**Hand-over note: pyx for sick visits**

I visited a supplier of church goods. Parishes ask them for a pyx: a small round hinged case in which a minister carries consecrated wafers to people who are ill or housebound. It travels in a pouch or hangs on a cord. At the bedside it is opened on a small table or in the hand, often by elderly fingers.

What they need:

- **Volume and cost:** 10,000 a year, at a works cost of 15 euros or less, finished.
- **Wafers:** 29 to 38 mm across and about 1 mm thick. It must take at least eight of the largest. The last one must be easy to pick up, so one edge has to come at least 4 mm off the floor.
- **Pouch:** the closed case, with everything that sticks out, must fit 72 x 60 x 20 mm.
- **Mass:** 50 g at most, empty, as some people wear it round the neck.
- **Cord:** up to 4 mm thick. A snatch of 50 N straight along the cord must not pull it off.
- **Opening:** one thumb, with 3 to 10 N. Less, and it may open in a pocket; more, and it opens with a jolt that throws the wafers.
- **Open lid:** it must lie down on the table beside the base and never tip it over. In the hand it must stop by itself before 200 degrees. If someone then leans on its edge with 10 N, it must still close properly afterwards.
- **Crumbs:** none larger than 0.5 mm may get out when it is shut. It need not be watertight.
- **Care:** it is wiped out with a cloth after each round.
- **Rules:** church practice asks for gold on the surfaces that hold the wafers. The customer wants the outside to match.

They put their own ornaments on the lid, so leave its top plain.

## Design

## What the visits ask of the case

Eight 38 mm wafers make a stack 8 mm high. Three loads matter:

- **A hand on the open lid.** The lid's far edge lies about 55 mm from the hinge, so 10 N gives 547 N·mm. A stop close to the hinge turns that into a large force.
- **A snatch on the cord**, 50 N.
- **The thumb**, 3 to 10 N, thousands of times.

The mass limit and the load on the lid pull against each other: thick walls would bear the load, but weigh too much.

## Choices weighed

| Question | Chosen | Rejected | Why it loses |
|---|---|---|---|
| Shells | Gilded brass sheet | Silver sheet | 4.6 cm³ x 10.4 g/cm³ = 48 g of silver, which alone costs more than 15 euros |
| Strength at the hinge | Thin shells with a soldered leaf on each | 1 mm sheet throughout | About 6.8 cm³ x 8.5 g/cm³ = 58 g, over the limit |
| Closing | Sprung roll that snaps over a bead | Push button with a spring | More pieces, and a hole in the wall where crumbs lodge |
| Picking up a wafer | Dome in the floor | Flat floor | A 1 mm wafer lies flat, with no edge to grip |
| Hinge | Runs free | Friction hinge | It would tip the base, as shown below |

## A floor that hands up the last wafer

The case is 54 mm across and 18 mm high. The base's mouth is 51 mm wide, which leaves 6.5 mm for a fingertip round a 38 mm wafer.

A dome rises 2.8 mm from the floor. Pressing one edge of a centred wafer lifts the other by about twice that, 5.6 mm. A sloping margin then guides it out. Eight wafers reach 11.4 mm above the table, and the lid's inside is at 16.2 mm over their edges, so twelve would fit if centred.

## A lid that lies down

The hinge axis is 8.7 mm above the table and the lid's crown is 9.3 mm from the axis. The open lid therefore rests on its crown, 1.3 degrees short of flat.

The hinge runs free. At rest the lid's weight falls about 3 mm past its support, so it lifts the 20 g base by only 22 x 3 / 24 = 2.8 g. If friction held the lid just above the table, its 22 g would act 34 mm outside the edge of the floor (750 g·mm), against 20 g at 21 mm for the base (420 g·mm). The case would fall over.

In the hand the lid goes on to 181 degrees, where the leaves under the knuckles meet. The contact is 5.1 mm below the axis, so the pin carries 547 / 5.1 = 107 N. In double shear that is 54 N / 1.77 mm² = 30 MPa in a 1.5 mm pin.

The shells are the harder problem, because silver-soldering softens them just there. The base's leaf is 33 mm long and has about 120 mm² of soldered face; the lid's is 20 mm long at its foot. They are nickel silver, which stays stronger than brass after the same heat. I estimate 60 to 90 MPa in the shells at 10 N, against a yield of about 110 MPa for soft brass. This needs a test.

## A click that a thumb can undo

The base has a rounded bead under its rim. The catch is a strip with a 4 mm roll, soldered to the lid's skirt. The roll rides over the bead and settles beneath it, which draws the lid down on its seat.

The roll is set to overlap the bead by 0.42 mm at the crest and 0.2 mm when shut; play in the lid takes up 0.1 mm of each. It touches the bead at a slope of about 22 degrees, so an upward push makes it ride out again. I estimate 5 to 6.5 N to open, still to be tested.

Ring and catch can't both stand opposite the hinge. The ring stays there, and the catch sits 24 degrees to one side, where a finger can steady the ring while the thumb lifts the roll.

## Keeping crumbs in

The lid's skirt passes 1.1 mm over a lip on the base, with 0.14 mm of gap all round. Its edge lands on the bead's shoulder.

## The ring

Wire of 1.7 mm, bent to a mean radius of 3.4 mm, leaves an opening of 5.1 mm. Its neck has a 2 mm spigot, riveted inside the wall and silver-soldered: 50 N / 3.14 mm² = 16 MPa. The wire sees more. Taken as a closed ring, its bending moment is 50 x 3.4 / π = 54 N·mm, or 112 MPa; the tight curve raises that to about 138 MPa at the inside, above the yield of soft brass. The wire must go to 2 mm (about 90 MPa, 4.8 mm opening), with a wider slot in the neck.

## Materials and processes at 10,000 a year

Simple press tools pay at this volume; long transfer lines don't.

| Piece | Material | Process | What it asks of the shape |
|---|---|---|---|
| Base | Brass C260, 0.61 mm | Blank, draw, restrike, trim, pierce; roll bead and lip; press the hinge's cove | Even sheet, rounded corners; the bead is an undercut, so it follows the draw |
| Lid | Brass C260, 0.76 mm | Blank, draw, restrike, trim; mill edge, cove and catch flat | Straight skirt, seats reached in one set-up |
| Base leaf | Nickel silver, 0.91 mm | Blank and curve | Rounded corners |
| Lid leaf | Nickel silver, 0.61 mm | Blank, curve, mill knuckle seats | As above |
| Centre knuckle, two outer knuckles | Brass C360 | Turn, drill, part off | Square ends, one stock drill size |
| Hinge pin | Nickel silver | Cut, point, upset, knurl | A lead-in |
| Catch | Brass C260, 0.46 mm, half-hard | Progressive die | Inside bend radius above the strip's thickness |
| Ring | Brass C260 wire | Coil and cut | Seam hidden in the neck |
| Ring neck | Brass C260 wire | Cold head, then rivet | Slot struck in the same blow |

Both shells are shallow: their blanks are less than 1.5 times the drawn diameter, so one draw is enough. All pieces are gilded. No finished components are bought, only strip, wire, bar and solder.

## Hot joints first, pin last

1. Rivet the neck into the base, then silver-solder the neck and ring.
2. Silver-solder the base's leaf and centre knuckle in one heat.
3. Silver-solder the lid's leaf and outer knuckles, on a steel wire with a spacer for the end play.
4. Soft-solder the catch with tin-silver, which leaves its temper.
5. Polish and plate the halves apart.
6. Join them and press in the pin, with a shim in the 0.1 mm end play.

## Check against the brief

| Target | Verdict |
|---|---|
| 72 x 60 x 20 mm | Met: 65 x 54 x 18 mm over ring and hinge |
| 50 g | Met: about 42 g, nearly all in the 4.6 cm³ of the shells |
| Eight wafers | Met: eight clear the lid even when the stack slides aside; twelve fit if centred |
| Edge lifts 4 mm | Met for a centred wafer, 5.6 mm; one that has slid aside is to be tested |
| Lid lies flat, stops before 200° | Met: rests at 178.7°, stops at 181° |
| 10 N on the open lid | To be tested |
| Thumb force 3 to 10 N | To be tested, both new and after thousands of openings |
| Crumbs over 0.5 mm | Met: 0.14 mm gap, 0.28 mm if the lid sits fully to one side |
| 4 mm cord | Met: 5.1 mm opening |
| 50 N on the cord | Not shown: the wire would start to yield; to be tested at 2 mm |
| Wiped clean | To be tested: the hollow behind the bead needs care |
| Gold surfaces | Met when new: 0.5 µm over 3 µm of white bronze |
| Plain lid top | Met: only a fine line round the crown |
| 15 euros | Not costed: tools, soldering and plating must be priced before release; served by brass instead of silver, drawn shells and strip parts |

Weak spots that remain:

- At the middle of the hinge, the cove cuts the skirt's overlap to 0.85 mm.
- The gold will wear where the roll rubs the bead. It must be thicker there, unless the customer lets the wear show.
- A sideways pull may start to bend the ring and wall from 20 to 35 N. Unless the customer rules that out, the neck needs a wider foot.
- The lid's leaf may yield locally where it touches the stop. Its foot needs a flat to spread the 107 N.
- Both leaves show at the back of the shut case, and a sliver of each when it is open. Narrower ones would show less, but spread the load less.

What I don't accept is nickel under gold that wears, as it can give a rash to someone who has the case against the skin. The gold therefore lies on white bronze, at some extra plating cost. The leaves and the pin are themselves nickel silver, so before release the gilded pieces must pass a nickel-release test after wear.

design.py (build123d, millimetres) builds the pieces and their assembly, and ends with product, the parts list, where each made piece names the folder of its shop programs. Its other words: bodies: what moves as one, the first standing still; joins: how the copies of a body hold; joints: a tree, each at 0 in the pose drawn; holds_by: the pair that keeps a setting, or hand, or load; lifted: off the floor for this move; flexible: thin and springy; stops: copies that meet at the end of a range; order: each copy with the way it comes from, and how far; show: about six seconds of the product at work; set: formed after fitting; bends: pressed aside as the other moves; yearly: how many are made in a year; spec: the ratings, loads, sizes and flows of such a product.

FILE: design.py
from math import acos, asin, atan2, degrees, hypot, sin, sqrt

from build123d import *


CASE_R = 27
CASE_H = 18  # closed

# Base
BASE_T, BASE_CORNER = 0.61, 1.6  # half-hard sheet, and the outside radius of its drawn corners
BASE_H = 10.2
DOME_R, DOME_H, DOME_ROOT = 7.5, 2.8, 1.5
FLOOR_R, MARGIN_H = 21.5, 2.4
WALL_R = 26.7  # set back under the bead, where the catch takes hold
BEAD_Z, BEAD_ROUND = 8, 1.1  # the crest of the bead lies at CASE_R
LIP_R, LIP_ROOT = 26.1, 0.5  # 0.14 inside the lid's skirt
SEAT_Z = 9.1  # where the lid's edge lands on the shoulder

# Lid
LID_T, LID_CORNER = 0.76, 1.9
LID_H = CASE_H - SEAT_Z
SKIRT_H = 5.3
PANEL_R, PANEL_STEP = 23, 0.2  # the fine line round the crown
CROWN_H = 1.5
CROWN_R = (PANEL_R**2 + CROWN_H**2) / (2 * CROWN_H)

# Hinge: it runs free, so that an open lid lies down on the table and cannot tip the base.
CENTRE_D, CENTRE_L = 3, 6.3
OUTER_D, OUTER_L = 3.4, 3.3
KNUCKLE_CHAMFER = 0.45
KNUCKLE_BORE = 1.6  # stock drill, with room for the plating
END_PLAY = 0.1  # before plating, set by a spacer while the outer knuckles are soldered
PIN_D, PIN_POINT = 1.5, 0.25
KNURL_D, KNURL_L = 1.7, 2.5  # straight knurl that bites into one outer knuckle
HINGE_L = CENTRE_L + END_PLAY + 2 * OUTER_L
PIN_PROFILE = [(0, 0), (PIN_D / 2 - PIN_POINT, 0), (PIN_D / 2, PIN_POINT), (PIN_D / 2, HINGE_L - KNURL_L - PIN_POINT),
               (KNURL_D / 2, HINGE_L - KNURL_L), (KNURL_D / 2, HINGE_L), (0, HINGE_L)]
HINGE_Y, HINGE_Z = 27.7, 8.7
HINGE_H = CASE_H - HINGE_Z  # the axis above the lid's crown

# The knuckles lie in coves along the joint line: pressed into the base's bead, and milled in the lid's edge.
# Each shell seats its own knuckles and clears the other's.
SOLDER_GAP, RUNNING_GAP = 0.05, 0.1
BASE_COVE = (CENTRE_D / 2 + SOLDER_GAP, OUTER_D / 2 + RUNNING_GAP)  # radii at the centre knuckle and at the outer ones
LID_COVE = (CENTRE_D / 2 + RUNNING_GAP, OUTER_D / 2 + SOLDER_GAP)
COVE_L = 18  # runs out of the round wall at both ends
COVE_STEP = ((CENTRE_L - KNUCKLE_CHAMFER) / 2, (CENTRE_L + KNUCKLE_CHAMFER) / 2)  # it widens between the knuckles
COVE_BACK_R, COVE_BLEND = 2.3, 0.45  # behind the base's cove its metal swells into the hollow of the bead

# Leaves: one lies on each wall under its knuckles, and spreads the load of the stop over the metal that the solder softens.
# Their tops and feet are depths under the hinge's axis.
BASE_LEAF_R, LID_LEAF_R = WALL_R + SOLDER_GAP, CASE_R + SOLDER_GAP
BASE_LEAF_T, BASE_LEAF_ARC, BASE_LEAF_FOOT = 0.91, 70, 5.5
BASE_LEAF_TOP, TONGUE_TOP = BASE_COVE[1], BASE_COVE[0]  # it clears the outer knuckles, and a tongue rises to the centre one
TONGUE_ARC = 12
LID_LEAF_T, LID_LEAF_ARC, LID_LEAF_FOOT = 0.61, 42, 5.1
LID_LEAF_TOP, LID_LEAF_TAPER = 1.3, 3.3  # it narrows to the hinge's length, and the lid's cove runs on through it

# In the hand the lid opens OVER degrees past flat, until the foot of its leaf, the heel, meets the base's leaf.
HEEL_Y = HINGE_Y - LID_LEAF_R - LID_LEAF_T  # from the axis
OVER = degrees(atan2(HEEL_Y, LID_LEAF_FOOT) + asin((HINGE_Y - BASE_LEAF_R - BASE_LEAF_T) / hypot(HEEL_Y, LID_LEAF_FOOT)))

# On a table the open lid rests on its crown, a little short of flat.
TILT = degrees(asin((CROWN_R - HINGE_Z) / hypot(HINGE_Y, CROWN_R - HINGE_H)) - atan2(CROWN_R - HINGE_H, HINGE_Y))
SWING = 180 - TILT

# Catch: the roll cams over the bead and springs back under it. The walls of both shells give with it.
CATCH_ANGLE = 24  # round the rim, so that it comes down beside the ring
CATCH_W, ROLL_R = 4.8, 2
ROLL_EDGE = 0.3
STRIP, CATCH_BEND, CURL = 0.46, 0.6, 315  # half-hard
CATCH_LEG, FLAT_DEPTH = 3.5, 0.15  # the leg is soldered to a flat on the skirt, its foot on the flat's ledge
BITE, PRELOAD = 0.42, 0.2  # how far it lies in the bead at the crest, and when shut; the lid's play takes 0.1 of each
ROLL_Y = FLAT_DEPTH + ROLL_R - BITE  # the roll's centre, outside the flat and past the skirt's edge
ROLL_Z = SEAT_Z - BEAD_Z + sqrt((ROLL_R + BEAD_ROUND - PRELOAD) ** 2 - (ROLL_R + BEAD_ROUND - BITE) ** 2)

# Ring, for a cord of up to 4
RING_R, WIRE, RING_Z = 3.4, 1.7, 5.3
NECK_FOOT_D, NECK_D, NECK_L, NECK_RIM = 3.6, 3, 1.9, 0.3
SLOT_W, SLOT_DEPTH = 1.8, 1.5  # takes the ring's seam
SPIGOT_D, SPIGOT_HOLE = 2, 2.15
RIVET_D, RIVET_H, RIVET_ROUND = 3, 0.6, 0.5  # the spigot's end, riveted over inside the wall
NECK_PROFILE = [(SPIGOT_D / 2, 0), (NECK_FOOT_D / 2, 0), (NECK_FOOT_D / 2, NECK_RIM), (NECK_D / 2, NECK_L), (0, NECK_L)]
RING_Y = WALL_R + NECK_L - SLOT_DEPTH + WIRE / 2 + RING_R


def corner_at(r, z):
    """The corner of the sketch in hand that lies nearest to (r, z)."""
    return vertices().sort_by_distance((r, z))[0]


def base_form(height=BASE_H, rolled=True):
    """The outside of the base, as a solid: with bead and lip, or straight as it is drawn."""
    sphere_r = (DOME_R**2 + DOME_H**2) / (2 * DOME_H)
    under = acos(1 - (CASE_R - WALL_R) / (2 * BEAD_ROUND))
    over = acos(1 - (CASE_R - LIP_R) / (BEAD_ROUND + LIP_ROOT))
    bead_foot = (WALL_R, BEAD_Z - 2 * BEAD_ROUND * sin(under))
    with BuildPart() as form:
        with BuildSketch(Plane.XZ):
            with BuildLine():
                RadiusArc((0, DOME_H), (DOME_R, 0), sphere_r)
                rim = Polyline((DOME_R, 0), (FLOOR_R, 0), (WALL_R, MARGIN_H), bead_foot)
                if rolled:
                    for radius, turn in (BEAD_ROUND, -under), (BEAD_ROUND, under + over), (LIP_ROOT, -over):
                        rim = JernArc(rim @ 1, rim % 1, radius, degrees(turn))
                Polyline(rim @ 1, ((rim @ 1).X, height), (0, height), (0, DOME_H))
            make_face()
            fillet(corner_at(DOME_R, 0), DOME_ROOT)
            fillet([corner_at(FLOOR_R, 0), corner_at(WALL_R, MARGIN_H)], BASE_CORNER)
        revolve(axis=Axis.Z)
    return form.part


def lid_form(height=LID_H):
    """The outside of the lid, as a solid, crown down."""
    with BuildPart() as form:
        with BuildSketch(Plane.XZ):
            with BuildLine():
                RadiusArc((0, 0), (PANEL_R, CROWN_H), -CROWN_R)
                Polyline((PANEL_R, CROWN_H), (PANEL_R + PANEL_STEP, CROWN_H + PANEL_STEP), (CASE_R, LID_H - SKIRT_H),
                         (CASE_R, height), (0, height), (0, 0))
            make_face()
            fillet(corner_at(CASE_R, LID_H - SKIRT_H), LID_CORNER)
        revolve(axis=Axis.Z)
    return form.part


def shell(form, sheet):
    """A cup of one sheet thickness, open at the top."""
    with BuildPart() as cup:
        add(form)
        offset(amount=-sheet, openings=faces().sort_by(Axis.Z)[-1], kind=Kind.INTERSECTION)
    return cup.part


def cove(centre_r, outer_r):
    """The room of the knuckles, along x."""
    with BuildPart() as room:
        with BuildSketch():
            Polygon((0, 0), (COVE_L / 2, 0), (COVE_L / 2, outer_r), (COVE_STEP[1], outer_r), (COVE_STEP[0], centre_r), (0, centre_r), align=None)
            mirror(about=Plane.YZ)
        revolve(axis=Axis.X)
    return room.part


def make_base(height=BASE_H, rolled=True):
    form, hinge = base_form(height, rolled), Pos(0, HINGE_Y, HINGE_Z)
    with BuildPart() as base:
        add(shell(form, BASE_T))
        if rolled:
            add(form & hinge * cove(COVE_BACK_R, COVE_BACK_R))
            fillet(edges(Select.NEW).filter_by_position(Axis.Z, 0, HINGE_Z), COVE_BLEND)
            add(hinge * cove(*BASE_COVE), mode=Mode.SUBTRACT)
        with BuildSketch(Plane.XZ.offset(WALL_R)):
            with Locations((0, RING_Z)):
                Circle(SPIGOT_HOLE / 2)
        extrude(amount=-2 * BASE_T, mode=Mode.SUBTRACT)
    return base.part


def make_lid():
    with BuildPart() as lid:
        add(shell(lid_form(), LID_T))
        add(Pos(0, -HINGE_Y, HINGE_H) * cove(*LID_COVE), mode=Mode.SUBTRACT)
        with Locations(Rot(Z=-CATCH_ANGLE) * Pos(0, CASE_R, LID_H)):
            Box(2 * CATCH_W, 2 * FLAT_DEPTH, 2 * CATCH_LEG, mode=Mode.SUBTRACT)
    return lid.part


def band(radius, sheet, arc, top, foot):
    """A strip curved round the z axis, its middle on +y. The hinge's axis lies at z = 0."""
    with BuildPart() as strip:
        with BuildSketch(Plane.YZ.rotated((0, 0, -arc / 2))):
            with Locations((radius, -foot)):
                Rectangle(sheet, foot - top, align=Align.MIN)
        revolve(axis=Axis.Z, revolution_arc=arc)
    return strip.part


def corners(sheet):
    """The edges of the leaf in hand that run through its sheet."""
    return edges().filter_by(lambda edge: abs(edge.length - sheet) < 0.01)


def make_base_leaf():
    with BuildPart() as leaf:
        add(band(BASE_LEAF_R, BASE_LEAF_T, BASE_LEAF_ARC, BASE_LEAF_TOP, BASE_LEAF_FOOT))
        fillet(corners(BASE_LEAF_T), BASE_LEAF_T / 2)
        add(band(BASE_LEAF_R, BASE_LEAF_T, TONGUE_ARC, TONGUE_TOP, BASE_LEAF_TOP))
    return leaf.part


def make_lid_leaf():
    with BuildPart() as leaf:
        add(band(LID_LEAF_R, LID_LEAF_T, LID_LEAF_ARC, LID_LEAF_TOP, LID_LEAF_FOOT))
        chamfer(corners(LID_LEAF_T).group_by(Axis.Z)[-1], LID_LEAF_TAPER)
        fillet(corners(LID_LEAF_T), LID_LEAF_T / 2)
        add(Pos(Y=HINGE_Y) * cove(*LID_COVE), mode=Mode.SUBTRACT)
    return leaf.part


def knuckle(d, length):
    with BuildPart() as barrel:
        Cylinder(d / 2, length)
        chamfer(edges().filter_by(GeomType.CIRCLE), KNUCKLE_CHAMFER)
        Hole(KNUCKLE_BORE / 2)
    return barrel.part


def make_centre_knuckle():
    return knuckle(CENTRE_D, CENTRE_L)


def make_outer_knuckle():
    return knuckle(OUTER_D, OUTER_L)


def make_hinge_pin():
    """Pointed at one end and knurled at the other; it is pressed in flush."""
    with BuildPart() as pin:
        with BuildSketch(Plane.XZ):
            Polygon(*PIN_PROFILE, align=None)
        revolve(axis=Axis.Z)
    return pin.part


def make_catch():
    """A leg, a bend outward and a roll. The origin lies on the lid's flat, at the skirt's edge."""
    mid = STRIP / 2
    neck_z = ROLL_Z - ROLL_R + mid
    with BuildPart() as catch:
        with BuildSketch(Plane.YZ):
            with BuildLine():
                FilletPolyline((mid, -CATCH_LEG), (mid, neck_z), (ROLL_Y, neck_z), radius=CATCH_BEND + mid)
                JernArc((ROLL_Y, neck_z), (1, 0), ROLL_R - mid, CURL)
            trace(line_width=STRIP)
        extrude(amount=CATCH_W / 2, both=True)
        fillet(edges().filter_by(GeomType.CIRCLE).group_by(SortBy.RADIUS)[-1], ROLL_EDGE)
    return catch.part


def make_ring():
    # Drawn closed; the wire's butt seam lies soldered in the neck's slot
    with BuildPart() as ring:
        Torus(RING_R, WIRE / 2)
    return ring.part


def make_ring_neck(spigot=BASE_T, riveted=True):
    with BuildPart() as neck:
        with BuildSketch(Plane.XZ):
            Polygon((0, -spigot), (SPIGOT_D / 2, -spigot), *NECK_PROFILE, align=None)
            if riveted:
                with Locations((0, -spigot)):
                    Rectangle(RIVET_D / 2, RIVET_H, align=(Align.MIN, Align.MAX))
                fillet(corner_at(RIVET_D / 2, -spigot - RIVET_H), RIVET_ROUND)
        revolve(axis=Axis.Z)
        with Locations((0, 0, NECK_L)):
            Box(NECK_FOOT_D, SLOT_W, 2 * SLOT_DEPTH, mode=Mode.SUBTRACT)
    return neck.part


if __name__ == "__main__":
    hinge = Pos(0, HINGE_Y, HINGE_Z)
    lid = hinge * Rot(X=TILT) * Pos(0, HINGE_Y, -HINGE_H)
    outer_knuckle = make_outer_knuckle()
    assembly = Compound(children=[
        make_base(),  # Base-1
        Pos(0, -WALL_R, RING_Z) * Rot(X=90) * Rot(Z=90) * make_ring_neck(),  # Ring neck-1
        Pos(0, -RING_Y, RING_Z) * Rot(Y=90) * make_ring(),  # Ring-1
        Pos(Z=HINGE_Z) * make_base_leaf(),  # Base leaf-1
        hinge * Rot(Y=90) * make_centre_knuckle(),  # Centre knuckle-1
        lid * make_lid(),  # Lid-1
        lid * Pos(Z=HINGE_H) * Rot(Z=180) * make_lid_leaf(),  # Lid leaf-1
        *[hinge * Rot(Y=side) * Pos(Z=(HINGE_L - OUTER_L) / 2) * outer_knuckle for side in (-90, 90)],  # Outer knuckle
        lid * Rot(Z=-CATCH_ANGLE) * Pos(0, CASE_R - FLAT_DEPTH, LID_H) * make_catch(),  # Catch-1
        hinge * Rot(Y=-90) * Pos(Z=-HINGE_L / 2) * make_hinge_pin(),  # Hinge pin-1
    ])

product = {
    "name": "Hinged pyx",
    "yearly": 10000,
    # Gold here is 0.5 µm over 3 µm of white bronze, never over nickel, which can give a rash where the gold wears
    "pieces": {
        "Base": {"folder": "base", "material": "brass C260", "finish": "gold"},
        "Lid": {"folder": "lid", "material": "brass C260", "finish": "gold"},
        "Base leaf": {"folder": "base_leaf", "material": "nickel silver", "finish": "gold"},
        "Lid leaf": {"folder": "lid_leaf", "material": "nickel silver", "finish": "gold"},
        "Centre knuckle": {"folder": "centre_knuckle", "material": "brass C360", "finish": "gold"},
        "Outer knuckle": {"folder": "outer_knuckle", "material": "brass C360", "finish": "gold"},
        "Hinge pin": {"folder": "hinge_pin", "material": "nickel silver", "finish": "gold"},
        "Catch": {"folder": "catch", "material": "brass C260", "finish": "gold", "flexible": True},
        "Ring": {"folder": "ring", "material": "brass C260", "finish": "gold"},
        "Ring neck": {"folder": "ring_neck", "material": "brass C260", "finish": "gold", "set": True},
    },
    "bodies": {
        "base": ["Base-1", "Ring neck-1", "Ring-1", "Base leaf-1", "Centre knuckle-1"],
        "lid": ["Lid-1", "Lid leaf-1", "Outer knuckle-1", "Outer knuckle-2", "Catch-1", "Hinge pin-1"],
    },
    "joins": [
        ["Ring neck-1", "Base-1", "stake"],
        ["Hinge pin-1", "Outer knuckle-1", "press"],
        # Cadmium-free silver solder, heated briefly by induction: it softens the shells only round the joints
        ["Lid leaf-1", "Lid-1", "solder"],
        ["Outer knuckle-1", "Lid-1", "solder"],
        ["Outer knuckle-2", "Lid-1", "solder"],
        ["Outer knuckle-1", "Lid leaf-1", "solder"],
        ["Outer knuckle-2", "Lid leaf-1", "solder"],
        ["Base leaf-1", "Base-1", "solder"],
        ["Centre knuckle-1", "Base-1", "solder"],
        ["Centre knuckle-1", "Base leaf-1", "solder"],
        ["Ring neck-1", "Base-1", "solder"],
        ["Ring-1", "Ring neck-1", "solder"],
        # Lead-free tin-silver solder, afterwards, which leaves the catch and the skirt behind it their temper
        ["Catch-1", "Lid-1", "solder"],
    ],
    # The catch holds the lid shut; open, it lies on the table, or on its stop when the case is in the hand.
    "joints": [{"name": "lid", "type": "hinge", "on": "base", "moves": "lid", "at": [0, HINGE_Y, HINGE_Z], "axis": [1, 0, 0],
                "range": [-TILT - OVER, SWING], "lifted": True, "holds_by": ["Catch-1", "Base-1"]}],
    "stops": [{"joint": "lid", "at": -TILT - OVER, "between": ["Lid leaf-1", "Base leaf-1"]},
              {"joint": "lid", "at": SWING, "between": ["Lid-1", "Base-1"]}],
    "bends": [["Catch-1", "Base-1"]],  # the walls of both shells give too, and more than the roll does
    "order": [
        {"put": ["Base-1"]},
        {"put": ["Ring neck-1"], "from": [0, -1, 0], "travel": 10},
        {"put": ["Ring-1"], "from": [0, -1, 0], "travel": 10},
        {"put": ["Base leaf-1"], "from": [0, 1, 0], "travel": 10},
        {"put": ["Centre knuckle-1"], "from": [0, 1, 0], "travel": 10},
        {"group": "lid", "steps": [
            {"put": ["Lid-1"]},
            {"put": ["Lid leaf-1"], "from": [0, -1, 0], "travel": 10},
            {"put": ["Outer knuckle-1", "Outer knuckle-2"], "from": [0, -1, 1], "travel": 10},  # on a steel wire, a spacer between them
            {"put": ["Catch-1"], "from": [0, 1, 0], "travel": 10},
        ]},
        # Here the two halves are polished and plated, apart.
        {"put": ["@lid"], "from": [0, 1, 0], "travel": 20},
        {"put": ["Hinge pin-1"], "from": [-1, 0, 0], "travel": 30},  # with a shim in the end play, and the far knuckle on an anvil
    ],
    "show": [{"move": {"lid": SWING}, "seconds": 2.5}, {"move": {"lid": SWING}, "seconds": 1}, {"move": {"lid": 0}, "seconds": 2.5}],
    "spec": {"size": [2 * CASE_R, None, None], "grams": 40,
             "loads": [{"on": "Ring-1", "newtons": 50, "way": [0, -1, 0]}, {"joint": "lid", "newtons": 10}]},
}
